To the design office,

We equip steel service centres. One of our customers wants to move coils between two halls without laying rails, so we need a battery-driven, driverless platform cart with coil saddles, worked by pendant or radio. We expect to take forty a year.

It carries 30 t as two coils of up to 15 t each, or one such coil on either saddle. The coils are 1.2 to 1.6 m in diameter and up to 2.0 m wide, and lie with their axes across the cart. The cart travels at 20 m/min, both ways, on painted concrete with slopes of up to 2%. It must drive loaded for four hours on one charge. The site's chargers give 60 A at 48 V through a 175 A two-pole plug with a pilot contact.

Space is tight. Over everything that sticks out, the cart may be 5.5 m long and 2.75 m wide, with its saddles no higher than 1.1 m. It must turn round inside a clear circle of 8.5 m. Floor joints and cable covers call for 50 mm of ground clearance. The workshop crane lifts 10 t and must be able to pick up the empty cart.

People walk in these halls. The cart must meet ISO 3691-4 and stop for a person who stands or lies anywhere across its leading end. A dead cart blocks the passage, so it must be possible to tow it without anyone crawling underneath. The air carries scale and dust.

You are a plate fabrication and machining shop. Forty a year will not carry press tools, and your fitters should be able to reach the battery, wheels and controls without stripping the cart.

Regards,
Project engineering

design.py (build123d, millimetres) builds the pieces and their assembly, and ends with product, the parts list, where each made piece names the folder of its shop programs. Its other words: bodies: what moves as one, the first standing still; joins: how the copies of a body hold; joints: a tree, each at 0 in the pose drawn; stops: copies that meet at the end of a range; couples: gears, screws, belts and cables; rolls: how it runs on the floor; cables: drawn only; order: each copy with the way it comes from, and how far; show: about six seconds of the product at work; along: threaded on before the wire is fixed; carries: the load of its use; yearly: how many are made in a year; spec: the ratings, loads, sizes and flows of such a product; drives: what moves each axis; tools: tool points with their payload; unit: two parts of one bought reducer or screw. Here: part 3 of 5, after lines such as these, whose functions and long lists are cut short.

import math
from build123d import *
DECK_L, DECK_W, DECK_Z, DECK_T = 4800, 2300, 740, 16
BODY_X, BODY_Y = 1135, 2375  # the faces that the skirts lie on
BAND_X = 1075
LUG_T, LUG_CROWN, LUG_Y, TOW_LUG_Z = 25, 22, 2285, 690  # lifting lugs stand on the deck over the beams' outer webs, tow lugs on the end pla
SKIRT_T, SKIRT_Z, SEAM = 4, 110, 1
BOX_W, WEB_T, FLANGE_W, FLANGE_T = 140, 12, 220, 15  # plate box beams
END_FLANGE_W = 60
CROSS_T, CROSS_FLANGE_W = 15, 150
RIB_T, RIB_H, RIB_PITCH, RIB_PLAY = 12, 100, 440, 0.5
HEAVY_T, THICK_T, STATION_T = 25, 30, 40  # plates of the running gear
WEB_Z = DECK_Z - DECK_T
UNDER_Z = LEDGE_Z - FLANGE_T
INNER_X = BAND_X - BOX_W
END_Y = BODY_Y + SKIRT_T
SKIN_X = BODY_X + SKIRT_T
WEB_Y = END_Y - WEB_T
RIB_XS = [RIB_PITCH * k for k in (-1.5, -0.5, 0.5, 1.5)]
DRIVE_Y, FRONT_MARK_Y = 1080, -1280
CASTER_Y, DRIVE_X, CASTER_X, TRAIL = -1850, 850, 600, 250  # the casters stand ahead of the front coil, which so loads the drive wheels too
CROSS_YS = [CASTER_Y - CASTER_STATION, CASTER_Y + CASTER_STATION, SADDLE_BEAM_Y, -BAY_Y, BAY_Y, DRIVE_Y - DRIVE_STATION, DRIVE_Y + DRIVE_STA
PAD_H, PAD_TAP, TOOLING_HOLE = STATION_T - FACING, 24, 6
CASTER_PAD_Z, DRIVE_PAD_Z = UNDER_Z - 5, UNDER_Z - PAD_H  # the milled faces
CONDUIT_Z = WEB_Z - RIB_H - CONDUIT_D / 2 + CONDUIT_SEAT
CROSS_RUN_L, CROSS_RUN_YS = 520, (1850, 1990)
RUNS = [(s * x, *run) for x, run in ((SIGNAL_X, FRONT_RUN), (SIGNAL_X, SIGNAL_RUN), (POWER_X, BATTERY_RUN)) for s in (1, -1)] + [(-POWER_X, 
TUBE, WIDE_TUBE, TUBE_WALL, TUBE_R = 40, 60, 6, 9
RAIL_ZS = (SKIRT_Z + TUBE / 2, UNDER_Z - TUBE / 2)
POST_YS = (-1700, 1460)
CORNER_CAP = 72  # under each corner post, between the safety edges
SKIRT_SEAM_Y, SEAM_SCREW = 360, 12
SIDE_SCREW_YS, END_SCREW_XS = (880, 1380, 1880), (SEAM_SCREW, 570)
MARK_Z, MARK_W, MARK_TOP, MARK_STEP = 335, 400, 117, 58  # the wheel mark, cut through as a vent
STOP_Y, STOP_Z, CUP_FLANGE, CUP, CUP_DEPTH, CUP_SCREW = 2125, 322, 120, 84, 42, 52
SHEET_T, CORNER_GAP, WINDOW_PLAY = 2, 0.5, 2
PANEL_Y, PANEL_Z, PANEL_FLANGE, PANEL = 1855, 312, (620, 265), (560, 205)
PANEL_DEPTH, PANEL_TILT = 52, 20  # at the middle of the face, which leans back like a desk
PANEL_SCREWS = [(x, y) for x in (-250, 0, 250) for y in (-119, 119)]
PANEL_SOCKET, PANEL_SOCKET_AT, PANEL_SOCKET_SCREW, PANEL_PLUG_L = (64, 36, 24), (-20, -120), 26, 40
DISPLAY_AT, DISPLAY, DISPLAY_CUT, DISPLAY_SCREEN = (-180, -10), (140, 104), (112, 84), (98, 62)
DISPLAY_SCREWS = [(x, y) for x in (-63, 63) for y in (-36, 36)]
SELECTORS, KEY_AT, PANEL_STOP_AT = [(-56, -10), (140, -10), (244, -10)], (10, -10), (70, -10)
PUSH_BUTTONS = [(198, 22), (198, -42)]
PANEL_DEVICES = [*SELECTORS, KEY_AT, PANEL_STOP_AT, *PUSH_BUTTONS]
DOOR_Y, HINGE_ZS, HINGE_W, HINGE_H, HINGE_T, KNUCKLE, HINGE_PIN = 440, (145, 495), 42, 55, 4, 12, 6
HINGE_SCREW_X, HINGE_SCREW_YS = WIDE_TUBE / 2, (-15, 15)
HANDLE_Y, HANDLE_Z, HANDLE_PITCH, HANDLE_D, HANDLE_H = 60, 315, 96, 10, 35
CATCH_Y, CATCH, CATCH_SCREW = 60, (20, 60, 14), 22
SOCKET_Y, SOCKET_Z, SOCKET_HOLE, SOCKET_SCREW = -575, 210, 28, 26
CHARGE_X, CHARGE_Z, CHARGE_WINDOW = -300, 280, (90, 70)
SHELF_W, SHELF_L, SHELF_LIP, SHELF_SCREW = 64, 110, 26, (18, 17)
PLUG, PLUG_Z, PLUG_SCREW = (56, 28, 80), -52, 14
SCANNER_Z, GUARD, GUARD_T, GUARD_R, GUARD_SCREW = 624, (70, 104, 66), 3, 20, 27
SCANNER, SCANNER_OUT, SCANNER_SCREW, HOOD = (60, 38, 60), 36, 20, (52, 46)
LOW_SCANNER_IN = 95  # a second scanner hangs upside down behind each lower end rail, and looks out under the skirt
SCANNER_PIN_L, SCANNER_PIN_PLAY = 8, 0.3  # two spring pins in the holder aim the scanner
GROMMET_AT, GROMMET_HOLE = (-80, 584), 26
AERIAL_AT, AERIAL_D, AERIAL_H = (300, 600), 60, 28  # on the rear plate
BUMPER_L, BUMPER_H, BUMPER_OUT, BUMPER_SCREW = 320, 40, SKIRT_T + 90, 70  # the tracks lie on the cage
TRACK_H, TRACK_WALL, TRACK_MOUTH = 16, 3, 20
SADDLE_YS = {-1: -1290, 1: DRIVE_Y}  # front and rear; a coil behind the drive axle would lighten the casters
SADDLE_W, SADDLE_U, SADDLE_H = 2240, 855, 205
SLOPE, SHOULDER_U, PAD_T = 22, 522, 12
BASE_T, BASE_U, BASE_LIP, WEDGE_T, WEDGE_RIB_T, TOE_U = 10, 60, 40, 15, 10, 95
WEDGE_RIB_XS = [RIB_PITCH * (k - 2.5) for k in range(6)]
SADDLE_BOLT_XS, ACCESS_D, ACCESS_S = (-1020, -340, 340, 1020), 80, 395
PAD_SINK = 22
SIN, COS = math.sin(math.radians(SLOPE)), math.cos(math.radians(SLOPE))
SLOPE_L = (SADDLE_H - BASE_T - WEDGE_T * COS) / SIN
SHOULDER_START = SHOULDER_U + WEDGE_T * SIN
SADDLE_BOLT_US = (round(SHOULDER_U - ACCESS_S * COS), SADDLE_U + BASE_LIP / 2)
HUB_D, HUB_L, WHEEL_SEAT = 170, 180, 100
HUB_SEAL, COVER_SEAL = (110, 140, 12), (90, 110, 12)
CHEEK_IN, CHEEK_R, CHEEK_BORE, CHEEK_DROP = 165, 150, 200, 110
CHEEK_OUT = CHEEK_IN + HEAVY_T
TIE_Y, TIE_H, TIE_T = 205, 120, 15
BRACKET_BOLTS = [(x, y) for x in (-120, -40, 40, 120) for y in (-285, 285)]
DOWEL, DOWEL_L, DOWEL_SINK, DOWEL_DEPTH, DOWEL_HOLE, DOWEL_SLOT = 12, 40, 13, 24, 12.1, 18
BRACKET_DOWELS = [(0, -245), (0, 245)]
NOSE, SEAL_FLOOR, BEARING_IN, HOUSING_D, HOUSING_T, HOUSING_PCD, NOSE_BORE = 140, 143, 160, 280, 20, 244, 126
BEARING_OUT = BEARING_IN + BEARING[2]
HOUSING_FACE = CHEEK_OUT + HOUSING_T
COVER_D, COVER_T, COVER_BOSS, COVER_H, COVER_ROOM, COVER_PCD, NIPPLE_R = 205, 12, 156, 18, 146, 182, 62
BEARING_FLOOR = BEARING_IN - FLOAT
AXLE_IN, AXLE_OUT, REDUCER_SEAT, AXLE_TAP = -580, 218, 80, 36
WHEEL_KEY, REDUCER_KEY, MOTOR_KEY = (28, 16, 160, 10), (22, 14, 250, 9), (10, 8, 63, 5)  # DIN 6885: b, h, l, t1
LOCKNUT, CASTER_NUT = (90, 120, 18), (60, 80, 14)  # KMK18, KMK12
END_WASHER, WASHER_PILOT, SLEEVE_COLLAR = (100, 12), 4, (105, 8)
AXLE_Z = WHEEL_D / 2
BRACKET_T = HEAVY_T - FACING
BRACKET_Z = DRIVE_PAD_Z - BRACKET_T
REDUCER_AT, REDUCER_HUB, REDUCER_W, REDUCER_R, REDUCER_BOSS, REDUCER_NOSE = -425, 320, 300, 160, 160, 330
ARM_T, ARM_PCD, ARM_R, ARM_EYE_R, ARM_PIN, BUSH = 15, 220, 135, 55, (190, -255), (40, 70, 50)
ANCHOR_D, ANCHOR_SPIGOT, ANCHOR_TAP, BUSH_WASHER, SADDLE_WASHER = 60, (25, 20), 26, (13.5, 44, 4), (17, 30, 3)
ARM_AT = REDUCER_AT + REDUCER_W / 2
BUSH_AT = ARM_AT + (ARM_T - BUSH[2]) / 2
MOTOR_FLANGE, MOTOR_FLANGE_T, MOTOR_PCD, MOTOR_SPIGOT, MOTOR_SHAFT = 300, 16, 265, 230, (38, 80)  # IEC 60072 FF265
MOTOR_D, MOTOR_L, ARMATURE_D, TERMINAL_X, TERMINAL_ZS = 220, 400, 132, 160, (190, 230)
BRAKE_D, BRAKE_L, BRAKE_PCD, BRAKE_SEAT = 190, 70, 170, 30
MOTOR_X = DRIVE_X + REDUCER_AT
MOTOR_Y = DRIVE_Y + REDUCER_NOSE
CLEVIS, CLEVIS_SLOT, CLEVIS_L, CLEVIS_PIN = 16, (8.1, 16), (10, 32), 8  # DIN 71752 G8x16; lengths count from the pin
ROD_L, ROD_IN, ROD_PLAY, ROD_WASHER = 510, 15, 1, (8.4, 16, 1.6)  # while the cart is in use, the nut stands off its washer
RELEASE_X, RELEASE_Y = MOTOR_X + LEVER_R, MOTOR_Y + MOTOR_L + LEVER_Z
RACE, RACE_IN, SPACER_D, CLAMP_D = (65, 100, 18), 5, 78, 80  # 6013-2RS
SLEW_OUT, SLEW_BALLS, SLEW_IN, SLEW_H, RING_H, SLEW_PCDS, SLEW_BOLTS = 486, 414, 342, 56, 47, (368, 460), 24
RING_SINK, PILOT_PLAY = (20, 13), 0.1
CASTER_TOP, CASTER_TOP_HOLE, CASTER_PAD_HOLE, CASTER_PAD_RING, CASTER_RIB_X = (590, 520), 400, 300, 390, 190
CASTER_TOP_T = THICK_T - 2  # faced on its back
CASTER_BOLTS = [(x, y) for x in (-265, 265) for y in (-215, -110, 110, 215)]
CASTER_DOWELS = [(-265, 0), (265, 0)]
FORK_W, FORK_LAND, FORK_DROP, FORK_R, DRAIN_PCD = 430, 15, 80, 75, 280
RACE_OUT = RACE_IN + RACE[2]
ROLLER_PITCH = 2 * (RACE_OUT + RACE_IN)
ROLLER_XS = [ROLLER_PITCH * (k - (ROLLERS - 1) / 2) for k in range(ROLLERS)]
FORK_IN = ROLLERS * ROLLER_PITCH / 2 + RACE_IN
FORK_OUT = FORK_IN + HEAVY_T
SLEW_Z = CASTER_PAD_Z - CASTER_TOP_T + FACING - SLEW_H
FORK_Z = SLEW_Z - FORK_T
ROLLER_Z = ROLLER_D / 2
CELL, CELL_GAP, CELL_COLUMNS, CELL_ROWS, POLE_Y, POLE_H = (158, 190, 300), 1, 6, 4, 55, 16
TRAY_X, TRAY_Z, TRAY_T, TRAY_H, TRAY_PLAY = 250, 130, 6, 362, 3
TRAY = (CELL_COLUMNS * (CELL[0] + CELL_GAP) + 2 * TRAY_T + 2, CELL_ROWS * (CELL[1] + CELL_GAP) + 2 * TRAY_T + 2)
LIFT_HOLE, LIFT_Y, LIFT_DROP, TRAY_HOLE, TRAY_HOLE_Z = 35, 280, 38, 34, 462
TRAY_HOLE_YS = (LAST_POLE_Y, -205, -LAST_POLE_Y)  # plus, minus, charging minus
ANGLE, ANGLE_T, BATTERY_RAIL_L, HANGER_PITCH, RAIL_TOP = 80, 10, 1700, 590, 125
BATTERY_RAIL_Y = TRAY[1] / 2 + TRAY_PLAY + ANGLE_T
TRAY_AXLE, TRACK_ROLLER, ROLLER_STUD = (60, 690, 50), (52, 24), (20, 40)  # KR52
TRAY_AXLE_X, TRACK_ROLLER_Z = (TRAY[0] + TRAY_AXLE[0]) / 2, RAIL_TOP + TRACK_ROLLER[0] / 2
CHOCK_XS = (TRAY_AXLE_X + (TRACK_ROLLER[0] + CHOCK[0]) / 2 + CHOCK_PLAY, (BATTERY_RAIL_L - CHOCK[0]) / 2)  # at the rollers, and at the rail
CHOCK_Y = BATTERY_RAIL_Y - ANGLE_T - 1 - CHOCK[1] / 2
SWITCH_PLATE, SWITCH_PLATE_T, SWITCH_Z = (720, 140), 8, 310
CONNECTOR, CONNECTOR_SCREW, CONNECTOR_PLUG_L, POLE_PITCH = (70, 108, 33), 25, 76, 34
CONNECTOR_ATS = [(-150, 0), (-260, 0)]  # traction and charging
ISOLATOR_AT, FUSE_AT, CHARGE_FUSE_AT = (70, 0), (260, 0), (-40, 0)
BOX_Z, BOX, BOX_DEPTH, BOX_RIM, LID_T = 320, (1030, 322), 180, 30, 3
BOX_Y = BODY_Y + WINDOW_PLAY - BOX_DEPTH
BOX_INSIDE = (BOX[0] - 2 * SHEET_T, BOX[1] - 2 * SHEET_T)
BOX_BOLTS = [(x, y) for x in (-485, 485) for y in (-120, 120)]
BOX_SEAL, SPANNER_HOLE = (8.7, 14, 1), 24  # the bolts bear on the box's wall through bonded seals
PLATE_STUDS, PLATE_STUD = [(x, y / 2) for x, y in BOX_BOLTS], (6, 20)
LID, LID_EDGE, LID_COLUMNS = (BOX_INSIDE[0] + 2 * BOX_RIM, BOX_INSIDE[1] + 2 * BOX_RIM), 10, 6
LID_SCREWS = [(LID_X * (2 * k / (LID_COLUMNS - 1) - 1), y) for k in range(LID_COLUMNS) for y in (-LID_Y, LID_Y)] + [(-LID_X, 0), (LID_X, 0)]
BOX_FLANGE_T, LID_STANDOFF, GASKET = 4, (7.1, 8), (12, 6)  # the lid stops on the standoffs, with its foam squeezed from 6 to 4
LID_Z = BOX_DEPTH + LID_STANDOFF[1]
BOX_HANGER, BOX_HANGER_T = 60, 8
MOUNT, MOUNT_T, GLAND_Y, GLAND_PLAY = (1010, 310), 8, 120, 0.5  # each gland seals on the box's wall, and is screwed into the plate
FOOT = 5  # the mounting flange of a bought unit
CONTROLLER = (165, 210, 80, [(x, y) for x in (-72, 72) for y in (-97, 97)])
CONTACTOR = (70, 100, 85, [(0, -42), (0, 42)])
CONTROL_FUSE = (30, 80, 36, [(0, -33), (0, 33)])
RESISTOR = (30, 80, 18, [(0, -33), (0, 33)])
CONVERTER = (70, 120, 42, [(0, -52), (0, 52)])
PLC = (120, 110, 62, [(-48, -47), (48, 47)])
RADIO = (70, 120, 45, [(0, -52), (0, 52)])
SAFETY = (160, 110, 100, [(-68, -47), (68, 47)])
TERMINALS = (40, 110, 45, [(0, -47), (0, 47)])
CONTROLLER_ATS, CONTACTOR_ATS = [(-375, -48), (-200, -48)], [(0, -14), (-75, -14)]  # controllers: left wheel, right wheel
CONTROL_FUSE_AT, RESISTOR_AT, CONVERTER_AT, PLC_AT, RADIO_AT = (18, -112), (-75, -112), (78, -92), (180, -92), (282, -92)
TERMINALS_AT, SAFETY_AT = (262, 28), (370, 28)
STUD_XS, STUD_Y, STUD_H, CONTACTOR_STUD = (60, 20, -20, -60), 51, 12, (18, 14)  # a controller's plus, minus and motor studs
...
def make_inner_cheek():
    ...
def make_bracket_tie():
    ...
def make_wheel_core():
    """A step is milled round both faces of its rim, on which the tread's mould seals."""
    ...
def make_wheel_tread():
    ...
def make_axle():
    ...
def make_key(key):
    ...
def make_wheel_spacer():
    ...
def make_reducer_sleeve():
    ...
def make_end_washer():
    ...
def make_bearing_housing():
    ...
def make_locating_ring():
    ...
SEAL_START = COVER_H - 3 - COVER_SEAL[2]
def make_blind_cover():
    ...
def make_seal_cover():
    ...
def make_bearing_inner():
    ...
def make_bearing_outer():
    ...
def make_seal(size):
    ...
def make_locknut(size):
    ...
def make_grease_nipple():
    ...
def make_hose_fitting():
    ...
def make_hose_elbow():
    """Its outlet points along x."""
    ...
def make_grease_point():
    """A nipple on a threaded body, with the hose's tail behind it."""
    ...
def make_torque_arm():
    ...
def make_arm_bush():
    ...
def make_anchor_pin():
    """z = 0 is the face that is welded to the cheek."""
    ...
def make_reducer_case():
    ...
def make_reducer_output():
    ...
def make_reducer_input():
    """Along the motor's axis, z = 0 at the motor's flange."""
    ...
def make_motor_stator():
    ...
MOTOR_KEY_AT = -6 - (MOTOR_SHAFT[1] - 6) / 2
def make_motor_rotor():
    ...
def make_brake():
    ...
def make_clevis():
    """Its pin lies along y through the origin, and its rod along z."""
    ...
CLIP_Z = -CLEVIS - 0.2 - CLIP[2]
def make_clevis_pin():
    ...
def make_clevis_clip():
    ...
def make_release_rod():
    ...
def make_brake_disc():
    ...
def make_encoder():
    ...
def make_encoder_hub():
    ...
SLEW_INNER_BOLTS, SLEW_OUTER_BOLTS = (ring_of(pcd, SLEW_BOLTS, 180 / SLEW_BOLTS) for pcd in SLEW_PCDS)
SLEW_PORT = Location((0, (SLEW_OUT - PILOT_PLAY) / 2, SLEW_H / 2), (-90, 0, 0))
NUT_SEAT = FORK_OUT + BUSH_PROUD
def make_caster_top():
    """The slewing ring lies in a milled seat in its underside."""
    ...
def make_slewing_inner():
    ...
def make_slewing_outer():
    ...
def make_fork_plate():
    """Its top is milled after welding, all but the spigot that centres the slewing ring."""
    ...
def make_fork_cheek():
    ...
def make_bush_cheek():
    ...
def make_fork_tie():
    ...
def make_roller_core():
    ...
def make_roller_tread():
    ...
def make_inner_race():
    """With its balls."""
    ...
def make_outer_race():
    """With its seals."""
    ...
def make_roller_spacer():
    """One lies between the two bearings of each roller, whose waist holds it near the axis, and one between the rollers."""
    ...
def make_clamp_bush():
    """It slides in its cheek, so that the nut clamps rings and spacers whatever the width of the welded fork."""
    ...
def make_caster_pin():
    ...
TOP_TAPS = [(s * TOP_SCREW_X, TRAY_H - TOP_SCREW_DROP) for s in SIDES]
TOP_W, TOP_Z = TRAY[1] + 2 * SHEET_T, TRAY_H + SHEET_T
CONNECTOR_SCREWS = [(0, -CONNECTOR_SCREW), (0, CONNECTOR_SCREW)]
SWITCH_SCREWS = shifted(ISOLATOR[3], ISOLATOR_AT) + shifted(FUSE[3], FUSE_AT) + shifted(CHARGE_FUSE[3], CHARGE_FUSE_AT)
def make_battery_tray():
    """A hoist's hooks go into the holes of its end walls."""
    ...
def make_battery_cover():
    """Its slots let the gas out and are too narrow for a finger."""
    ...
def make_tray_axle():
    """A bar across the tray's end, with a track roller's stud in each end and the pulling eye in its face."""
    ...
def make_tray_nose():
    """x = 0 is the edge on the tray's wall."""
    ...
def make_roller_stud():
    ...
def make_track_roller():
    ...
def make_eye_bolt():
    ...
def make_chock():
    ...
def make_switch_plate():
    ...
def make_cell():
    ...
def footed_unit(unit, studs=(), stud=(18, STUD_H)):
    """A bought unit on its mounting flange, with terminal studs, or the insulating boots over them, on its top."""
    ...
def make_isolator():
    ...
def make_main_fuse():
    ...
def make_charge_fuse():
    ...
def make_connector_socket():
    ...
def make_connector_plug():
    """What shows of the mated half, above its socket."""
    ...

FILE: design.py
# Control box

UNITS = [*[(CONTROLLER, place) for place in CONTROLLER_ATS], *[(CONTACTOR, place) for place in CONTACTOR_ATS], (CONTROL_FUSE, CONTROL_FUSE_AT), (RESISTOR, RESISTOR_AT),
         (CONVERTER, CONVERTER_AT), (PLC, PLC_AT), (RADIO, RADIO_AT), (SAFETY, SAFETY_AT), (TERMINALS, TERMINALS_AT)]
UNIT_TAPS = [p for unit, at in UNITS for p in shifted(unit[3], at)]
BOARD_TAPS = shifted(BOARD_SCREWS, BOARD_AT)


def make_control_box():
    """Floor, back and roof in one; the ends and the flange are seal-welded to it."""
    t, y = SHEET_T, (BOX[1] - SHEET_T) / 2
    section = Plane.YZ * folded_section([(-y, BOX_DEPTH), (-y, t / 2), (y, t / 2), (y, BOX_DEPTH)], t, t)
    with BuildPart() as piece:
        extrude(section, amount=BOX_INSIDE[0] / 2, both=True)
        holes(BOX_BOLTS, CLEAR[8])
        holes(PLATE_STUDS, PLATE_STUD[0])
        for points, d in GLANDS:
            holes(points, d + GLAND_PLAY)
    return piece.part


def make_box_end():
    """x is up, and y = 0 is the box's back."""
    with BuildPart() as piece:
        with BuildSketch() as outline:
            Rectangle(BOX[1], BOX_DEPTH, align=(Align.CENTER, Align.MIN))
            fillet(outline.vertices().group_by(Axis.Y)[0], 2 * SHEET_T)
        extrude(amount=SHEET_T)
    return piece.part


def make_box_flange():
    with BuildPart() as piece:
        add(plate(*LID, BOX_FLANGE_T, 4, [(LID_SCREWS, LID_STANDOFF[0])]))
        Box(*BOX_INSIDE, BOX_FLANGE_T, align=ON, mode=CUT)
    return piece.part


def make_box_lid():
    return plate(*LID, LID_T, 4, [(LID_SCREWS, CLEAR[5])])


def make_lid_gasket():
    """As it is before the lid is screwed down; it runs inside the screws."""
    width, t = GASKET
    with BuildPart() as piece:
        with BuildSketch():
            RectangleRounded(BOX[0] + 2 * width, BOX[1] + 2 * width, width + SHEET_T)
            RectangleRounded(*BOX, SHEET_T, mode=CUT)
        extrude(amount=t)
    return piece.part


def make_mounting_plate():
    return plate(*MOUNT, MOUNT_T, 4, [(BOX_BOLTS, SPANNER_HOLE), (PLATE_STUDS, CLEAR[6]), (UNIT_TAPS, 5), (BOARD_TAPS, 3), *GLANDS])


def make_controller():
    with BuildPart() as piece:
        add(footed_unit(CONTROLLER, [(x, STUD_Y) for x in STUD_XS]))
        with Locations((0, -55, CONTROLLER[2])):  # signal plug
            Box(70, 22, STUD_H, align=ON)
    return piece.part


def make_contactor():
    return footed_unit(CONTACTOR, [(k * CONTACTOR_STUD[0], CONTACTOR_STUD[1]) for k in (-1, 1)])


def make_relay_board():
    return plate(*BOARD, BOARD_T, 3, [(BOARD_SCREWS, 3.2)])


def make_standoff():
    with BuildPart() as piece:
        with BuildSketch():
            RegularPolygon(2.75, 6, major_radius=False)
        extrude(amount=STANDOFF)
        boss(3, -6, 0)
        boss(3, STANDOFF - 7, STANDOFF, mode=CUT)
    return piece.part


def make_gland(thread, flats, bore, height):
    with BuildPart() as piece:
        revolve(half_section([(0, -8), (thread / 2, -8), (thread / 2, 0), (flats / 2 - 2, 0), (flats / 2 - 2, 6), (flats / 2 + 1, 6), (flats / 2 + 1, height, 4), (0, height)]), Axis.Z)
        with BuildSketch():
            RegularPolygon(flats / 2, 6, major_radius=False, rotation=30)
        extrude(amount=3.5)
        holes([(0, 0)], bore)
    return piece.part


# Fasteners: the origin lies on the face that bears on the work


def make_hex_bolt(d, length):
    flats, head = HEX_HEAD[d]
    with BuildPart() as piece:
        with BuildSketch():
            RegularPolygon(flats / 2, 6, major_radius=False)
        extrude(amount=head)
        boss(d, -length, 0)
    return piece.part


def socket_screw(outline, top, key):
    with BuildPart() as piece:
        revolve(half_section(outline), Axis.Z)
        with BuildSketch(Plane.XY.offset(top)):
            RegularPolygon(key / 2, 6, major_radius=False)
        extrude(amount=-key / 2, mode=CUT)
    return piece.part


def make_cap_screw(d, length):
    head, key = CAP_HEAD[d]
    return socket_screw([(0, -length), (d / 2, -length), (d / 2, 0), (head / 2, 0), (head / 2, d, d / 10), (0, d)], d, key)


def make_button_screw(d, length):
    head, top, key = BUTTON_HEAD[d]
    return socket_screw([(0, -length), (d / 2, -length), (d / 2, 0), (head / 2, 0), (0.45 * head, 0.4 * top), (0.62 * key, top), (0, top)], top, key)


def make_sunk_screw(d, length):
    return socket_screw([(0, -length), (d / 2, -length), (d / 2, -0.62 * d), (1.12 * d, 0), (0, 0)], 0, 5)


def make_dowel():
    return turned([(0, 0), (DOWEL / 2, 0, DOWEL / 10), (DOWEL / 2, DOWEL_L, DOWEL / 10), (0, DOWEL_L)])


def make_washer(size):
    bore, d, t = size
    with BuildPart() as piece:
        boss(d, 0, t)
        holes([(0, 0)], bore)
    return piece.part


def make_nut(d, height=None):
    with BuildPart() as piece:
        with BuildSketch():
            RegularPolygon(NUT[d][0] / 2, 6, major_radius=False)
            Circle(d / 2, mode=CUT)
        extrude(amount=height or NUT[d][1])
    return piece.part


def make_nylon_nut():
    with BuildPart() as piece:
        add(make_nut(8))
        boss(NYLON_RING[0], NUT[8][1], NYLON_RING[1])
        holes([(0, 0)], 8)
    return piece.part


def make_plate_stud():
    d, length = PLATE_STUD
    return turned([(0, 0), (d / 2, 0), (d / 2, length, 0.6), (0, length)])


# Places


def at(origin, z=(0, 0, 1), x=(1, 0, 0)):
    return Location(Plane(origin, x_dir=x, z_dir=z))


def on_side(s, out, y, z):
    """Facing out of side s, with y up."""
    return at((s * out, y, z), (s, 0, 0), (0, s, 0))

def on_end(e, out, x, z):
    """Facing out of end e, with y up."""
    return at((x, e * out, z), (0, e, 0), (-e, 0, 0))


def spots(places, points=((0, 0),), z=0, turn=(0, 0, 0)):
    return [place * Location((x, y, z), turn) for place in places for x, y in points]


def copies(piece, places):
    return [place * piece for place in places]


UP, DOWN, OVER = (0, 0, 1), (0, 0, -1), (0, 180, 0)
CUPS = [(1, -1), (1, 1), (-1, -1)]
POSTS = ([(s * (BODY_X - TUBE / 2), y) for s in SIDES for y in POST_YS] + [(TUBE / 2 - BODY_X, e * SKIRT_SEAM_Y) for e in ENDS]
         + [(k * END_SCREW_XS[1], e * (BODY_Y - TUBE / 2)) for e, ks in zip(ENDS, ((-1, 0, 1), (-1, 1))) for k in ks])
CELLS = [(TRAY_X + (c - (CELL_COLUMNS - 1) / 2) * (CELL[0] + CELL_GAP), (r - (CELL_ROWS - 1) / 2) * (CELL[1] + CELL_GAP)) for c in range(CELL_COLUMNS) for r in range(CELL_ROWS)]
HINGE_X = SKIN_X + KNUCKLE / 2 + 0.5
PLATE_Z = SHEET_T + MOUNT_T
PANEL_PLACE = on_side(-1, SKIN_X, PANEL_Y, PANEL_Z)
PANEL_FACE = PANEL_PLACE * Location((0, 0, SHEET_T - PANEL_DEPTH), (-PANEL_TILT, 0, 0))
PANEL_CHEEKS = [PANEL_PLACE * at((x, 0, SHEET_T), (1, 0, 0), (0, 1, 0)) for x in (-PANEL[0] / 2, PANEL[0] / 2 - SHEET_T)]
PANEL_SOCKET_PLACE = PANEL_CHEEKS[0] * Location((*PANEL_SOCKET_AT, SHEET_T))

if __name__ == "__main__":
    wedges = [Location((0, SADDLE_YS[e], DECK_Z), (0, 0, turn)) for e in ENDS for turn in (0, 180)]
    slopes = spots(wedges, [(0, SHOULDER_U - SLOPE_L / 2 * COS)], SADDLE_H - SLOPE_L / 2 * SIN, (SLOPE, 0, 0))
    saddle_bolts = spots(wedges, [(x, u) for u in SADDLE_BOLT_US for x in SADDLE_BOLT_XS], BASE_T)
    conduits = [on_end(1, y, x, CONDUIT_Z) for x, y, _ in RUNS]
    conduit_ends = [on_end(e, e * run[k], run[0], CONDUIT_Z) for k, e in enumerate(ENDS, 1) for run in RUNS] + [on_side(s, CROSS_RUN_L / 2, y, CONDUIT_Z) for s in SIDES for y in CROSS_RUN_YS]
    brackets = [at((s * DRIVE_X, DRIVE_Y, BRACKET_Z)) for s in SIDES]
    axles = [at((s * DRIVE_X, DRIVE_Y, AXLE_Z), (s, 0, 0), UP) for s in SIDES]
    inboard = spots(axles, turn=(180, 0, 0))
    hubs = axles + inboard
    reducers = [at((s * MOTOR_X, DRIVE_Y, AXLE_Z), (-1, 0, 0), UP) for s in SIDES]
    anchors = [at((s * DRIVE_X, DRIVE_Y + ARM_PIN[1], AXLE_Z + ARM_PIN[0]), (s, 0, 0), UP) for s in SIDES]
    motors = [at((s * MOTOR_X, MOTOR_Y, AXLE_Z), (0, 1, 0), UP) for s in SIDES]
    casters = [at((s * CASTER_X, CASTER_Y, 0)) for s in SIDES]
    pins = [at((s * CASTER_X, CASTER_Y + TRAIL, ROLLER_Z), (1, 0, 0), UP) for s in SIDES]
    rollers = [place for pin in pins for x in ROLLER_XS for place in spots([pin], z=x)]
    roller_ends = rollers + spots(rollers, turn=OVER)
    brakes = [motor * Location((0, 0, MOTOR_L), (0, 0, 90 * s)) for s, motor in zip(SIDES, motors)]
    clevises = [on_end(1, RELEASE_Y, s * RELEASE_X, AXLE_Z) for s in SIDES]
    clevis_pins = [at((s * RELEASE_X, RELEASE_Y, AXLE_Z + CLEVIS / 2)) for s in SIDES]
    tray = [at((TRAY_X, 0, TRAY_Z))]
    tray_axles = [at((TRAY_X + s * TRAY_AXLE_X, 0, TRAY_Z + TRAY_AXLE[2] / 2), x=(s, 0, 0)) for s in SIDES]
    track_rollers = [on_end(e, TRAY_AXLE[1] / 2, TRAY_X + s * TRAY_AXLE_X, TRACK_ROLLER_Z) for s in SIDES for e in ENDS]
    chocks = [at((TRAY_X + x, e * CHOCK_Y, RAIL_TOP)) for x in (-CHOCK_XS[0], *CHOCK_XS) for e in ENDS]
    switches = [on_side(1, TRAY_X + TRAY[0] / 2, 0, SWITCH_Z)]
    connectors = spots(switches, CONNECTOR_ATS, SWITCH_PLATE_T)
    box = [on_end(1, BOX_Y, 0, BOX_Z)]
    alarms = [on_side(s, SIDE_ALARM_X, FRONT_MARK_Y, MARK_Z) for s in SIDES] + [on_end(1, REAR_ALARM_Y, s * REAR_ALARM_X, MARK_Z) for s in SIDES]
    guards = [on_end(e, END_Y, 0, SCANNER_Z) for e in ENDS]
    holders = [at((0, e * (BODY_Y - TUBE), SKIRT_Z + TUBE), x=(-e, 0, 0)) for e in ENDS]
    scanners = spots(guards, [(0, SCANNER_FLOOR)], SCANNER_OUT, (-90, 0, 0)) + spots(holders, [(0, LOW_SCANNER_IN)], turn=OVER)
    shelf = [on_end(-1, END_Y, CHARGE_X, SHELF_Z)]
    cups = [on_side(s, SKIN_X, e * STOP_Y, STOP_Z) for s, e in CUPS]
    cup_floors = spots(cups, z=SHEET_T - CUP_DEPTH)
    panel, panel_floor = [PANEL_PLACE], [PANEL_FACE]
    door_side, panel_side = on_side(1, BODY_X, 0, 0), on_side(1, -SKIN_X, 0, 0)
    doors = [on_side(-1, -SKIN_X, 0, 0), door_side]
    hinges = [at((SKIN_X, e * DOOR_Y, z), (1, 0, 0), (0, e, 0)) for e in ENDS for z in HINGE_ZS]
    wing_holes, leaf_holes = ([(k * HINGE_SCREW_X, y) for y in HINGE_SCREW_YS] for k in (-1, 1))
    handles = [on_side(1, SKIN_X, e * HANDLE_Y, HANDLE_Z) for e in ENDS]
    catches = [at((BODY_X - CATCH[0] / 2, e * CATCH_Y, UNDER_Z), DOWN) for e in ENDS]
    bumpers = [on_side(s, BODY_X, e * BUMPER_Y, RAIL_ZS[0]) for s in SIDES for e in ENDS] + [on_end(e, BODY_Y, s * BUMPER_X, RAIL_ZS[0]) for e in ENDS for s in SIDES]
    edge_leads = [on_side(-s, TUBE - BODY_X, e * SIDE_LEAD_Y, RAIL_ZS[0]) for s in SIDES for e in ENDS] + [on_end(-e, TUBE - BODY_Y, s * END_LEAD_X, RAIL_ZS[0]) for e in ENDS for s in SIDES]
    skirt_heads = ([on_side(1, SKIN_X, y, z) for y, z in DOOR_SIDE_SCREWS] + [on_side(-1, SKIN_X, y, z) for y, z in PANEL_SIDE_SCREWS]
                   + [on_end(-1, END_Y, x, z) for x, z in END_SCREWS] + [on_end(1, END_Y, x, z) for x, z in REAR_SCREWS])

    assembly = Compound(children=[
        at((0, 0, WEB_Z)) * make_deck(),  # Deck-1
        *copies(make_deck_rib(), [on_side(1, x - RIB_T / 2, 0, WEB_Z - RIB_H / 2) for x in RIB_XS]),  # Deck rib
        *copies(make_cross_web(), [on_end(1, y - CROSS_T / 2, 0, BAND_Z) for y in CROSS_YS]),  # Cross web
        *copies(make_cross_flange(), [at((0, y, UNDER_Z)) for y in CROSS_YS]),  # Cross flange
        *copies(make_beam_web(), [on_side(s, x, 0, BAND_Z) for x in (INNER_X, BAND_X - WEB_T) for s in SIDES]),  # Beam web
        *copies(make_diaphragm(), [on_end(1, y - WEB_T / 2, s * (BAND_X - BOX_W / 2), BAND_Z) for s in SIDES for y in CROSS_YS]),  # Diaphragm
        at((BODY_X - FLANGE_W / 2, 0, UNDER_Z)) * make_door_flange(),  # Door flange-1
        at((FLANGE_W / 2 - BODY_X, 0, UNDER_Z)) * make_beam_flange(),  # Beam flange-1
        on_end(-1, WEB_Y, 0, BAND_Z) * make_end_plate(),  # End plate-1
        on_end(1, WEB_Y, 0, BAND_Z) * make_rear_plate(),  # Rear plate-1
        *copies(make_end_flange(), [at((0, e * (BODY_Y - END_FLANGE_W / 2), UNDER_Z)) for e in ENDS]),  # End flange
        *copies(make_lifting_lug(), [at((s * (BAND_X - WEB_T / 2) - LUG_T / 2, e * LUG_Y, DECK_Z), (1, 0, 0), UP) for s in SIDES for e in ENDS]),  # Lifting lug
        *copies(make_tow_lug(), [at((x - LUG_T / 2, e * END_Y, TOW_LUG_Z), (1, 0, 0), (0, e, 0)) for e in ENDS for x in RIB_XS[1:3]]),  # Tow lug
        *copies(make_drive_pad(), spots(brackets, z=BRACKET_T)),  # Drive pad
        *copies(make_caster_pad(), spots(casters, z=CASTER_PAD_Z)),  # Caster pad
        *copies(make_caster_rib(), [on_side(1, s * CASTER_X + k * CASTER_RIB_X - CROSS_T / 2, CASTER_Y, (WEB_Z + CASTER_PAD_Z + PAD_H) / 2) for s in SIDES for k in (-1, 1)]),  # Caster rib
        *copies(make_alarm_plate(), spots(alarms, z=-ALARM_PLATE_T)),  # Alarm plate
        *copies(make_front_conduit(), conduits[:2]),  # Front conduit
        *copies(make_signal_conduit(), conduits[2:4]),  # Signal conduit
        *copies(make_power_conduit(), conduits[4:6]),  # Power conduit
        conduits[6] * make_charge_conduit(),  # Charge conduit-1
        *copies(make_cross_conduit(), [on_side(1, -CROSS_RUN_L / 2, y, CONDUIT_Z) for y in CROSS_RUN_YS]),  # Cross conduit
        *copies(make_conduit_bush(), conduit_ends),  # Conduit bush
        *copies(make_corner_post(), [at((s * (BODY_X - WIDE_TUBE / 2), e * (BODY_Y - WIDE_TUBE / 2), CAGE_Z), (s, 0, 0) if s != e else (0, e, 0), UP) for s in SIDES for e in ENDS]),  # Corner post
        *copies(make_corner_cap(), [at((s * (RAIL_END_X + CORNER_CAP / 2), e * (RAIL_END_Y + CORNER_CAP / 2), SKIRT_Z - SKIRT_T)) for s in SIDES for e in ENDS]),  # Corner cap
        *copies(make_door_post(), [at((BODY_X - TUBE / 2, e * (DOOR_Y + WIDE_TUBE / 2), CAGE_Z), (1, 0, 0), UP) for e in ENDS]),  # Door post
        *copies(make_side_rail(), [on_side(-1, BODY_X - TUBE / 2, 0, z) for z in RAIL_ZS]),  # Side rail
        *copies(make_door_rail(), [at((BODY_X - TUBE / 2, e * DOOR_RAIL_Y, z), (1, 0, 0), (0, e, 0)) for z in RAIL_ZS for e in ENDS]),  # Door rail
        *copies(make_end_rail(), [on_end(e, BODY_Y - TUBE / 2, 0, z) for z in RAIL_ZS for e in ENDS]),  # End rail
        *copies(make_post(), [at((x, y, CAGE_Z), (1, 0, 0), UP) for x, y in POSTS]),  # Post
        *copies(make_battery_hanger(), [at((TRAY_X + k * HANGER_PITCH, e * (BATTERY_RAIL_Y + TUBE / 2), UNDER_Z - HANGER_L / 2), (1, 0, 0), UP) for e in ENDS for k in (-1, 0, 1)]),  # Battery hanger
        *copies(make_battery_rail(), [at((TRAY_X, e * BATTERY_RAIL_Y, RAIL_TOP - ANGLE_T), x=(-e, 0, 0)) for e in ENDS]),  # Battery rail
        *copies(make_box_hanger(), [at((x + BOX_HANGER / 2, BOX_Y, WEB_Z - BOX_HANGER_L / 2), (0, -1, 0), UP) for x, _ in BOX_BOLTS[::2]]),  # Box hanger

        *copies(make_wedge_base(), wedges),  # Wedge base
        *copies(make_wedge_wall(), [w * on_end(1, SADDLE_U - WEDGE_T, 0, (BASE_T + SADDLE_H - WEDGE_T) / 2) for w in wedges]),  # Wedge wall
        *copies(make_wedge_rib(), [w * on_side(1, x - WEDGE_RIB_T / 2, 0, 0) for w in wedges for x in WEDGE_RIB_XS]),  # Wedge rib
        *copies(make_wedge_shoulder(), spots(wedges, [(0, (SHOULDER_START + SADDLE_U) / 2)], SADDLE_H - WEDGE_T)),  # Wedge shoulder
        *copies(make_wedge_slope(), spots(slopes, z=-WEDGE_T)),  # Wedge slope
        *copies(make_slope_pad(), slopes),  # Slope pad
        *copies(make_sunk_screw(8, 20), spots(slopes, SLOPE_SCREWS, PAD_T - PAD_SINK / 2 + 1.12 * 8)),  # Pad screw
        *copies(make_washer(SADDLE_WASHER), saddle_bolts),  # Saddle washer
        *copies(make_hex_bolt(16, 30), spots(saddle_bolts, z=SADDLE_WASHER[2])),  # Saddle bolt

        *copies(make_bracket_top(), brackets),  # Bracket top
        *copies(make_outer_cheek(), [on_side(s, DRIVE_X + CHEEK_IN, DRIVE_Y, AXLE_Z) for s in SIDES]),  # Outer cheek
        *copies(make_inner_cheek(), [on_side(-s, CHEEK_IN - DRIVE_X, DRIVE_Y, AXLE_Z) for s in SIDES]),  # Inner cheek
        *copies(make_bracket_tie(), [b * on_end(e, TIE_Y, 0, -TIE_H / 2) for b in brackets for e in ENDS]),  # Bracket tie
        *copies(make_hex_bolt(16, 40), spots(brackets, BRACKET_BOLTS, turn=OVER)),  # Bracket bolt
        *copies(make_dowel(), spots(brackets, BRACKET_DOWELS, BRACKET_T - DOWEL_L / 2)),  # Bracket dowel
        *copies(make_wheel_core(), axles),  # Wheel core
        *copies(make_wheel_tread(), axles),  # Wheel tread
        *copies(make_axle(), axles),  # Axle
        *copies(make_key(WHEEL_KEY), spots(axles, [(WHEEL_SEAT / 2 - WHEEL_KEY[3], 0)])),  # Wheel key
        *copies(make_wheel_spacer(), spots(axles, z=HUB_L / 2)),  # Wheel spacer
        *copies(make_bearing_housing(), hubs),  # Bearing housing
        *copies(make_hex_bolt(16, 40), spots(hubs, HOUSING_BOLTS, HOUSING_FACE)),  # Housing bolt
        *copies(make_seal(HUB_SEAL), spots(hubs, z=SEAL_FLOOR)),  # Housing seal
        *copies(make_locating_ring(), spots(axles, z=BEARING_FLOOR)),  # Locating ring
        *copies(make_bearing_inner(), spots(hubs, z=BEARING_IN)),  # Bearing inner ring
        *copies(make_bearing_outer(), spots(hubs, z=BEARING_IN)),  # Bearing outer ring
        *copies(make_locknut(LOCKNUT), spots(axles, z=BEARING_OUT)),  # Axle nut
        *copies(make_blind_cover(), spots(axles, z=HOUSING_FACE)),  # Blind cover
        *copies(make_seal_cover(), spots(inboard, z=HOUSING_FACE)),  # Seal cover
        *copies(make_seal(COVER_SEAL), spots(inboard, z=HOUSING_FACE + SEAL_START)),  # Cover seal
        *copies(make_cap_screw(8, 25), spots(hubs, COVER_SCREWS, HOUSING_FACE + COVER_T)),  # Cover screw
        *copies(make_grease_nipple(), spots(axles, [OUTER_NIPPLE], HOUSING_FACE + COVER_H)),  # Grease nipple
        *copies(make_hose_elbow(), [hub * Location((*INNER_NIPPLE, HOUSING_FACE + COVER_H), (0, 0, 90 * s)) for s, hub in zip(SIDES, inboard)]),  # Hose elbow
        *copies(make_reducer_sleeve(), spots(inboard, z=BEARING_OUT)),  # Reducer sleeve
        *copies(make_key(REDUCER_KEY), spots(axles, [(REDUCER_SEAT / 2 - REDUCER_KEY[3], 0)], REDUCER_AT)),  # Reducer key
        *copies(make_reducer_case(), reducers),  # Reducer case
        *copies(make_reducer_output(), reducers),  # Reducer output
        *copies(make_reducer_input(), motors),  # Reducer input
        *copies(make_end_washer(), spots(inboard, z=REDUCER_HUB / 2 - REDUCER_AT + END_WASHER[1], turn=OVER)),  # End washer
        *copies(make_hex_bolt(20, 45), spots(inboard, z=REDUCER_HUB / 2 - REDUCER_AT + END_WASHER[1])),  # End bolt
        *copies(make_torque_arm(), [r * Pos(0, 0, -s * (REDUCER_W + ARM_T) / 2 - ARM_T / 2) for s, r in zip(SIDES, reducers)]),  # Torque arm
        *copies(make_hex_bolt(16, 35), spots(axles, ARM_BOLTS, ARM_AT + ARM_T)),  # Arm bolt
        *copies(make_arm_bush(), spots(anchors, z=BUSH_AT)),  # Arm bush
        *copies(make_anchor_pin(), spots(anchors, z=-CHEEK_OUT, turn=OVER)),  # Anchor pin
        *copies(make_washer(BUSH_WASHER), spots(anchors, z=BUSH_AT, turn=OVER)),  # Anchor washer
        *copies(make_hex_bolt(12, 25), spots(anchors, z=BUSH_AT - BUSH_WASHER[2], turn=OVER)),  # Anchor bolt
        *copies(make_motor_stator(), motors),  # Motor stator
        *copies(make_motor_rotor(), motors),  # Motor rotor
        *copies(make_key(MOTOR_KEY), spots(motors, [(MOTOR_SHAFT[0] / 2 - MOTOR_KEY[3], 0)], MOTOR_KEY_AT)),  # Motor key
        *copies(make_hex_bolt(12, 35), spots(motors, MOTOR_BOLTS, MOTOR_FLANGE_T)),  # Motor bolt
        *copies(make_brake(), brakes),  # Brake
        *copies(make_brake_disc(), spots(motors, z=MOTOR_L)),  # Brake disc
        *copies(make_cap_screw(8, 90), spots(brakes, BRAKE_SCREWS, BRAKE_L)),  # Brake screw
        *copies(make_encoder(), spots(brakes, z=BRAKE_L)),  # Encoder
        *copies(make_encoder_hub(), spots(motors, z=MOTOR_L + BRAKE_L)),  # Encoder hub
        *copies(make_cap_screw(4, 12), spots(brakes, ENCODER_SCREWS, BRAKE_L + 4)),  # Encoder screw
        *copies(make_clevis(), clevises),  # Release clevis
        *copies(make_clevis_pin(), clevis_pins),  # Clevis pin
        *copies(make_clevis_clip(), spots(clevis_pins, z=CLIP_Z)),  # Clevis clip
        *copies(make_release_rod(), spots(clevises, z=CLEVIS_L[1] - ROD_IN + ROD_L)),  # Release rod
        *copies(make_nut(8, THIN_NUT_H), spots(clevises, z=CLEVIS_L[1])),  # Clevis nut
        *copies(make_washer(ROD_WASHER), spots(clevises, z=END_Y - RELEASE_Y)),  # Release washer
        *copies(make_nylon_nut(), spots(clevises, z=END_Y - RELEASE_Y + ROD_WASHER[2] + ROD_PLAY)),  # Release nut

        *copies(make_caster_top(), spots(casters, z=CASTER_PAD_Z - CASTER_TOP_T)),  # Caster top
        *copies(make_hex_bolt(16, 45), spots(casters, CASTER_BOLTS, CASTER_PAD_Z - CASTER_TOP_T, OVER)),  # Caster bolt
        *copies(make_dowel(), spots(casters, CASTER_DOWELS, CASTER_PAD_Z - DOWEL_L / 2)),  # Caster dowel
        *copies(make_slewing_outer(), spots(casters, z=SLEW_Z)),  # Slewing outer ring
        *copies(make_slewing_inner(), spots(casters, z=SLEW_Z)),  # Slewing inner ring
        *copies(make_hose_fitting(), [ring * SLEW_PORT for ring in spots(casters, z=SLEW_Z)]),  # Hose fitting
        *copies(make_cap_screw(12, 55), spots(casters, SLEW_OUTER_BOLTS, SLEW_Z + SLEW_H - RING_H + RING_SINK[1], OVER)),  # Ring bolt
        *copies(make_cap_screw(12, 55), spots(casters, SLEW_INNER_BOLTS, SLEW_Z + RING_H - RING_SINK[1])),  # Fork screw
        *copies(make_fork_plate(), spots(casters, z=FORK_Z)),  # Fork plate
        *copies(make_fork_cheek(), [c * on_side(1, -FORK_OUT, TRAIL, ROLLER_Z) for c in casters]),  # Fork cheek
        *copies(make_bush_cheek(), [c * on_side(1, FORK_IN, TRAIL, ROLLER_Z) for c in casters]),  # Bush cheek
        *copies(make_fork_tie(), [c * on_end(1, FORK_LAND - FORK_W / 2, 0, FORK_Z - FORK_DROP / 2) for c in casters]),  # Fork tie
        *copies(make_caster_pin(), pins),  # Caster pin
        *copies(make_locknut(CASTER_NUT), spots(pins, z=NUT_SEAT, turn=(0, 0, 45))),  # Caster nut
        *copies(make_roller_core(), rollers),  # Roller core
        *copies(make_roller_tread(), rollers),  # Roller tread
        *copies(make_outer_race(), spots(roller_ends, z=RACE_IN)),  # Outer race
        *copies(make_inner_race(), spots(roller_ends, z=RACE_IN)),  # Inner race
        *copies(make_roller_spacer(), spots(rollers, z=-RACE_IN) + spots(rollers, z=RACE_OUT - ROLLER_PITCH)),  # Roller spacer
        *copies(make_clamp_bush(), spots(pins, z=ROLLER_XS[-1] + RACE_OUT)),  # Clamp bush

        *copies(make_battery_tray(), tray),  # Battery tray
        *copies(make_tray_axle(), tray_axles),  # Tray axle
        *copies(make_tray_nose(), spots(tray, [(-TRAY[0] / 2, 0)], TRAY_AXLE[2])),  # Tray nose
        *copies(make_roller_stud(), track_rollers),  # Roller stud
        *copies(make_track_roller(), track_rollers),  # Track roller
        on_side(1, TRAY_X + TRAY[0] / 2 + TRAY_AXLE[0], 0, TRAY_Z + TRAY_AXLE[2] / 2) * make_eye_bolt(),  # Pulling eye-1
        *copies(make_chock(), chocks),  # Chock
        *copies(make_hex_bolt(12, 35), spots(chocks, z=HEAVY_T)),  # Chock bolt
        *copies(make_tray_grommet(), [on_side(1, TRAY_X + TRAY[0] / 2, y, TRAY_HOLE_Z) for y in TRAY_HOLE_YS]),  # Tray grommet
        *copies(make_battery_cover(), spots(tray, z=TOP_Z)),  # Battery cover
        *copies(make_button_screw(5, 8), [on_end(e, TOP_W / 2, TRAY_X + x, TRAY_Z + z) for e in ENDS for x, z in TOP_TAPS]),  # Battery cover screw
        *copies(make_cell(), [at((x, y, TRAY_Z + TRAY_T)) for x, y in CELLS]),  # Cell
        *copies(make_switch_plate(), switches),  # Switch plate
        *copies(make_isolator(), spots(switches, [ISOLATOR_AT], SWITCH_PLATE_T)),  # Isolator
        *copies(make_main_fuse(), spots(switches, [FUSE_AT], SWITCH_PLATE_T)),  # Main fuse
        *copies(make_charge_fuse(), spots(switches, [CHARGE_FUSE_AT], SWITCH_PLATE_T)),  # Charge fuse
        *copies(make_cap_screw(5, 12), spots(switches, SWITCH_SCREWS, SWITCH_PLATE_T + FOOT)),  # Switch screw
        *copies(make_connector_socket(), connectors[:1]),  # Traction socket
        *copies(make_connector_plug(), connectors[:1]),  # Traction plug
        *copies(make_connector_socket(), connectors[1:]),  # Tray charge socket
        *copies(make_connector_plug(), connectors[1:]),  # Tray charge plug
        *copies(make_cap_screw(5, 40), spots(connectors, CONNECTOR_SCREWS, CONNECTOR[2])),  # Connector screw

        *copies(make_control_box(), box),  # Control box
        *copies(make_box_end(), [box[0] * at((x, 0, 0), (1, 0, 0), (0, 1, 0)) for x in (-BOX[0] / 2, BOX_INSIDE[0] / 2)]),  # Box end
        *copies(make_box_flange(), spots(box, z=BOX_DEPTH)),  # Box flange

        *copies(make_washer((5, *LID_STANDOFF)), spots(box, LID_SCREWS, BOX_DEPTH)),  # Lid standoff
        *copies(make_plate_stud(), spots(box, PLATE_STUDS)),  # Plate stud
        *copies(make_mounting_plate(), spots(box, z=SHEET_T)),  # Mounting plate
        *copies(make_nut(6), spots(box, PLATE_STUDS, PLATE_Z)),  # Plate nut
        *copies(make_washer(BOX_SEAL), spots(box, BOX_BOLTS, SHEET_T)),  # Box seal
        *copies(make_hex_bolt(8, 16), spots(box, BOX_BOLTS, SHEET_T + BOX_SEAL[2])),  # Box bolt
        *copies(make_gland(32, 36, 20, 34), spots(box, SUPPLY_GLANDS, turn=OVER)),  # Supply gland
        *copies(make_gland(25, 29, 14.5, 30), spots(box, POWER_GLANDS, turn=OVER)),  # Power gland
        *copies(make_gland(16, 19, 7, 25), spots(box, SIGNAL_GLANDS, turn=OVER)),  # Signal gland
        *copies(make_controller(), spots(box, CONTROLLER_ATS, PLATE_Z)),  # Motor controller
        *copies(make_contactor(), spots(box, CONTACTOR_ATS, PLATE_Z)),  # Contactor
        *copies(footed_unit(CONTROL_FUSE), spots(box, [CONTROL_FUSE_AT], PLATE_Z)),  # Control fuse
        *copies(footed_unit(RESISTOR), spots(box, [RESISTOR_AT], PLATE_Z)),  # Precharge resistor
        *copies(footed_unit(SAFETY), spots(box, [SAFETY_AT], PLATE_Z)),  # Safety controller
        *copies(footed_unit(TERMINALS), spots(box, [TERMINALS_AT], PLATE_Z)),  # Terminal block
        *copies(footed_unit(CONVERTER), spots(box, [CONVERTER_AT], PLATE_Z)),  # Converter
        *copies(footed_unit(PLC), spots(box, [PLC_AT], PLATE_Z)),  # PLC
        *copies(footed_unit(RADIO), spots(box, [RADIO_AT], PLATE_Z)),  # Radio receiver
        *copies(make_cap_screw(5, 12), spots(box, UNIT_TAPS, PLATE_Z + FOOT)),  # Unit screw
        *copies(make_standoff(), spots(box, BOARD_TAPS, PLATE_Z)),  # Standoff
        *copies(make_relay_board(), spots(box, [BOARD_AT], PLATE_Z + STANDOFF)),  # Relay board
        *copies(make_cap_screw(3, 6), spots(box, BOARD_TAPS, PLATE_Z + STANDOFF + BOARD_T)),  # Board screw
        *copies(make_box_lid(), spots(box, z=LID_Z)),  # Box lid
        *copies(make_lid_gasket(), spots(box, z=LID_Z - GASKET[1])),  # Lid gasket
        *copies(make_button_screw(5, 10), spots(box, LID_SCREWS, LID_Z + LID_T)),  # Lid screw
        *copies(make_gland(16, 19, 7, 25), spots(alarms, z=-ALARM_PLATE_T, turn=OVER)),  # Alarm gland
        *copies(make_alarm(), alarms),  # Alarm
        *copies(make_cap_screw(5, 12), spots(alarms, ALARM_SCREWS, FOOT)),  # Alarm screw
        *copies(make_grease_point(), spots(alarms, [GREASE_AT])),  # Grease point
        *copies(make_aerial(), spots([on_end(1, END_Y, 0, 0)], [AERIAL_AT])),  # Aerial
        *copies(make_scanner_guard(), guards),  # Scanner guard
        *copies(make_button_screw(5, 12), spots(guards, GUARD_SCREWS, GUARD_T)),  # Guard screw
        *copies(make_scanner_holder(), holders),  # Scanner holder
        *copies(make_spring_pin(SCANNER_PIN_L), spots(holders, HOLDER_PINS, GUARD_T)),  # Holder pin
        *copies(make_button_screw(6, 10), spots(holders, shifted(HOLDER_TAPS, (0, GUARD_T)), -TUBE / 2, (-90, 0, 0))),  # Holder screw
        *copies(make_scanner(), scanners),  # Scanner
        *copies(make_scanner_hood(), spots(scanners, z=SCANNER[1])),  # Scanner hood
        *copies(make_button_screw(4, 10), spots(scanners, [(k * SCANNER_SCREW, 0) for k in (-1, 1)], -GUARD_T, OVER)),  # Scanner screw
        *copies(make_beam_grommet(), spots([on_end(e, END_Y, 0, 0) for e in ENDS], [GROMMET_AT])),  # Beam grommet

        door_side * make_front_door_skirt(),  # Front door skirt-1
        door_side * make_rear_door_skirt(),  # Rear door skirt-1
        panel_side * make_front_skirt(),  # Front skirt-1
        panel_side * make_middle_skirt(),  # Middle skirt-1
        panel_side * make_panel_skirt(),  # Panel skirt-1
        on_end(-1, BODY_Y, 0, 0) * make_charge_skirt(),  # Charge skirt-1
        on_end(-1, BODY_Y, 0, 0) * make_end_skirt(),  # End skirt-1
        *copies(make_rear_skirt(), [on_end(1, BODY_Y, 0, 0), on_end(-1, -END_Y, 0, 0)]),  # Rear skirt
        *copies(make_button_screw(6, 10), skirt_heads),  # Skirt screw
        *copies(make_bumper_track(), bumpers),  # Bumper track
        *copies(make_button_screw(6, 10), spots(bumpers, [(k * BUMPER_SCREW, 0) for k in (-1, 1)], TRACK_WALL)),  # Track screw
        *copies(make_bumper(), bumpers),  # Bumper
        *copies(make_spring_pin(BUMPER_H), [bumper * pin for bumper in bumpers for pin in BUMPER_PINS]),  # Bumper pin
        *copies(make_edge_grommet(), edge_leads),  # Edge grommet
        *copies(make_door(), doors),  # Door
        *copies(make_hinge_pad(), spots(hinges, z=-SKIRT_T)),  # Hinge pad
        *copies(make_hinge_leaf(), hinges),  # Hinge leaf
        *copies(make_hinge_wing(), hinges),  # Hinge wing
        *copies(make_button_screw(5, 14), spots(hinges, leaf_holes, HINGE_T)),  # Leaf screw
        *copies(make_button_screw(5, 14), spots(hinges, wing_holes, HINGE_T)),  # Wing screw
        *copies(make_nut(5), spots(hinges, wing_holes, -SKIRT_T, OVER)),  # Wing screw nut
        *copies(make_handle(), handles),  # Handle
        *copies(make_button_screw(4, 12), spots(handles, [(0, k * HANDLE_PITCH / 2) for k in (-1, 1)], -SKIRT_T, OVER)),  # Handle screw
        *copies(make_door_catch(), catches),  # Door catch
        *copies(make_cap_screw(4, 25), spots(catches, [(0, k * CATCH_SCREW) for k in (-1, 1)], CATCH[2])),  # Catch screw
        *copies(make_cup_flange(), cups),  # Cup flange
        *copies(make_stop_cup(), cup_floors),  # Stop cup
        *copies(make_button_screw(4, 6), spots(cups, CUP_SCREWS, SHEET_T)),  # Cup screw
        *copies(make_panel_flange(), panel),  # Panel flange
        *copies(make_panel_tray(), panel_floor),  # Panel tray
        *copies(make_panel_cheek(), PANEL_CHEEKS),  # Panel cheek
        PANEL_SOCKET_PLACE * make_panel_socket(),  # Panel socket-1
        PANEL_SOCKET_PLACE * make_panel_plug(),  # Panel plug-1
        *copies(make_button_screw(4, 8), spots([PANEL_SOCKET_PLACE], PANEL_SOCKET_SCREWS, -SHEET_T, OVER)),  # Panel socket screw
        *copies(make_button_screw(4, 6), spots(panel, PANEL_SCREWS, SHEET_T)),  # Panel screw
        *copies(make_display(), spots(panel_floor, [DISPLAY_AT], SHEET_T)),  # Display
        *copies(make_display_glass(), spots(panel_floor, [DISPLAY_AT], SHEET_T + 8)),  # Display glass
        *copies(make_button_screw(4, 8), spots(panel_floor, shifted(DISPLAY_SCREWS, DISPLAY_AT), turn=OVER)),  # Display screw
        *copies(make_stop_button(), spots(cup_floors, z=SHEET_T) + spots(panel_floor, [PANEL_STOP_AT], SHEET_T)),  # Stop button
        *copies(make_selector(), spots(panel_floor, SELECTORS, SHEET_T)),  # Selector
        *copies(make_key_switch(), spots(panel_floor, [KEY_AT], SHEET_T)),  # Key switch
        *copies(make_push_button(), spots(panel_floor, PUSH_BUTTONS, SHEET_T)),  # Push button
        *copies(make_contact_block(), cup_floors + spots(panel_floor, PANEL_DEVICES)),  # Contact block
        *copies(make_charge_shelf(), shelf),  # Charge shelf
        *copies(make_button_screw(4, 6), spots(shelf, [(k * SHELF_SCREW[0], -SHELF_SCREW[1]) for k in (-1, 1)], SHEET_T)),  # Shelf screw
        *copies(make_charge_socket(), spots(shelf, z=PLUG_Z, turn=(-90, 0, 0))),  # Charge socket
        *copies(make_button_screw(4, 8), spots(shelf, [(k * PLUG_SCREW, -SHEET_T) for k in (-1, 1)], PLUG_Z, (90, 0, 0))),  # Charge socket screw
        on_side(1, SKIN_X, SOCKET_Y, SOCKET_Z) * make_pendant_socket(),  # Pendant socket-1
        *copies(make_button_screw(4, 8), [on_side(1, SKIN_X + 4, y, z) for y, z in SOCKET_TAPS]),  # Pendant socket screw
    ])


# Wiring
# 48 V rail, insulated from the frame: 24 cells, 450 Ah; 70 A loaded on a level floor, 270 A at full power. Battery, 300 A fuse,
#   isolator, traction plug, two contactors in series, then both 400 A controllers, on 95 mm2 of 90 C, each core in a conduit of its own.
#   The controllers hold the battery's current to 280 A. Each feeds its motor (135 A rated) on 50 mm2, with 325 A for 20 s at low speed.
# A 15 A fuse beside the first contactor's stud feeds the converter, on 2.5 mm2, and the precharge resistor, which fills the
#   controllers in 10 s. The PLC lets the contactors close only once both controllers report 43 V.
# Charging, 60 A: from the isolator through an 80 A fuse and the tray's second plug to the socket in the front, on 25 mm2.
# 24 V rail: converter, 15 A, enabled by the key; 8.9 A are drawn. Through the relay board's 10 A fuse it feeds the safety
#   controller (and so the scanners and contactors), the PLC (and so the display and the controllers' logic) and the radio.
# Stop circuit: the four stop buttons, the pendant's and the radio's stop and the four scanners have two channels each, and each
#   corner's pair of safety edges an 8k2 loop; all go to the safety controller. Its outputs hold the two contactors (0.6 A each),
#   and two force-guided contacts in series feed the brakes. It reads the contactors' mirror contacts, and stays off until the
#   panel's upper button is pressed and let go. The cap of the pendant's socket bridges the pendant's stop.
# Scanners: 24 V, 4 W each, each on a cable of its own to the safety controller. The low ones guard the whole width of their ends
#   against a person who lies or stands there, and the protective field of the leading one is never muted. The upper ones see what overhangs.
# Charger's plug: its pilot pulls in relay K1, whose normally closed contact then opens an input of the safety controller.
# Brakes: 24 V, 2.3 A each, from relay K2 on a PLC output and then through the safety contacts (DC-13, 5 A). K2 parks the cart: a diode
#   takes the brakes' current, and the motors hold until they have closed. The safety contacts break behind that diode, so the brakes bite
#   0.06 s after a trip. To tow a dead cart, couple it and run the two nuts on the rear face in, which opens the brakes and holds
#   them open. A switch in each brake reports that to the safety controller, which then keeps the drives off.
# Alarms: 24 V, 0.3 A each, from relay K3 on a PLC output.
# Encoders: each to its controller's signal plug, and on to the safety controller's speed monitor. That allows 20 m/min while the
#   leading scanners' warning fields are clear, and 6 m/min while one is not, or is muted for docking. Only the safety edges guard a corner
#   that swings sideways, so it also trips when the wheels differ by more than 3 m/min, or by more than 10 while neither runs above 6.
# The panel has one harness, with a plug at the panel. The radio's aerial stands outside, on the rear plate.
# The PLC sets both speeds over CAN. Every motor and sensor stands on the frame, so no cable crosses a joint.

SUPPLY_D, POWER_D, CHARGE_D, SIGNAL_D, WIRE_D = 19, 14, 10, 6, 4
RED, BLACK, GREY, ORANGE = "red rubber", "black rubber", "grey plastic", "orange rubber"
FRONT_GAP_Y = (END_FLANGE_W - BODY_Y + CROSS_YS[0] - CROSS_FLANGE_W / 2) / 2  # cables rise here, between two flanges
PLUG_BACK_Y, GLAND_Z = PLUG[2] / 2 - PLUG_Z - END_Y, BOX_Z + GLAND_Y
TRACTION_YS, CHARGING_YS = ([y + k * POLE_PITCH / 2 for k in (1, -1)] for y, _ in CONNECTOR_ATS)


def lead(d, finish, *corners, bend=3.02):
    """A cable or hose along straight runs; bend is the radius at the corners, in diameters."""
    points = [Vector(p) for p in corners]
    ways = [(b - a).normalized() for a, b in zip(points, points[1:])]
    through = [(points[0], ways[0])]
    for corner, before, after in zip(points[1:], ways, ways[1:]):
        back = bend * d * math.tan(math.radians(before.get_angle(after)) / 2)
        through += [(corner - before * back, before), (corner + after * back, after)] * (back > 0.01)
    through.append((points[-1], ways[-1]))
    return {"d": d, "finish": finish, "through": [["frame", [round(v, 2) for v in p], [round(v, 4) for v in way]] for p, way in through]}


def in_box(x, y, z):
    """A point over the mounting plate."""
    return -x, BOX_Y + PLATE_Z + z, BOX_Z + y


def arch(start, end, top):
    """Corners of a cable that rises from one point over the mounting plate and comes down on another."""
    return [in_box(*start), in_box(*start[:2], top), in_box(*end[:2], top), in_box(*end)]


def through_gland(gland, terminal, top, back=70):
    """From a corner behind the box, through a gland, to a terminal."""
    return arch((*gland, -back), terminal, top)


def on_unit(unit, place, x, y):
    return place[0] + x, place[1] + y, unit[2]


def board_plug(k, edge):
    return BOARD_AT[0] + PLUG_XS[k], BOARD_AT[1] + edge * PLUG_Y, STANDOFF + BOARD_T + PLUG_H


def stud(controller, k):
    return CONTROLLER_ATS[controller][0] + STUD_XS[k], CONTROLLER_ATS[controller][1] + STUD_Y, CONTROLLER[2] + STUD_H


def contactor_stud(k, way):
    return CONTACTOR_ATS[k][0] + way * CONTACTOR_STUD[0], CONTACTOR_ATS[k][1] + CONTACTOR_STUD[1], CONTACTOR[2] + STUD_H


def signal_plug(controller, x):
    return CONTROLLER_ATS[controller][0] + x, CONTROLLER_ATS[controller][1] - 55, CONTROLLER[2] + STUD_H
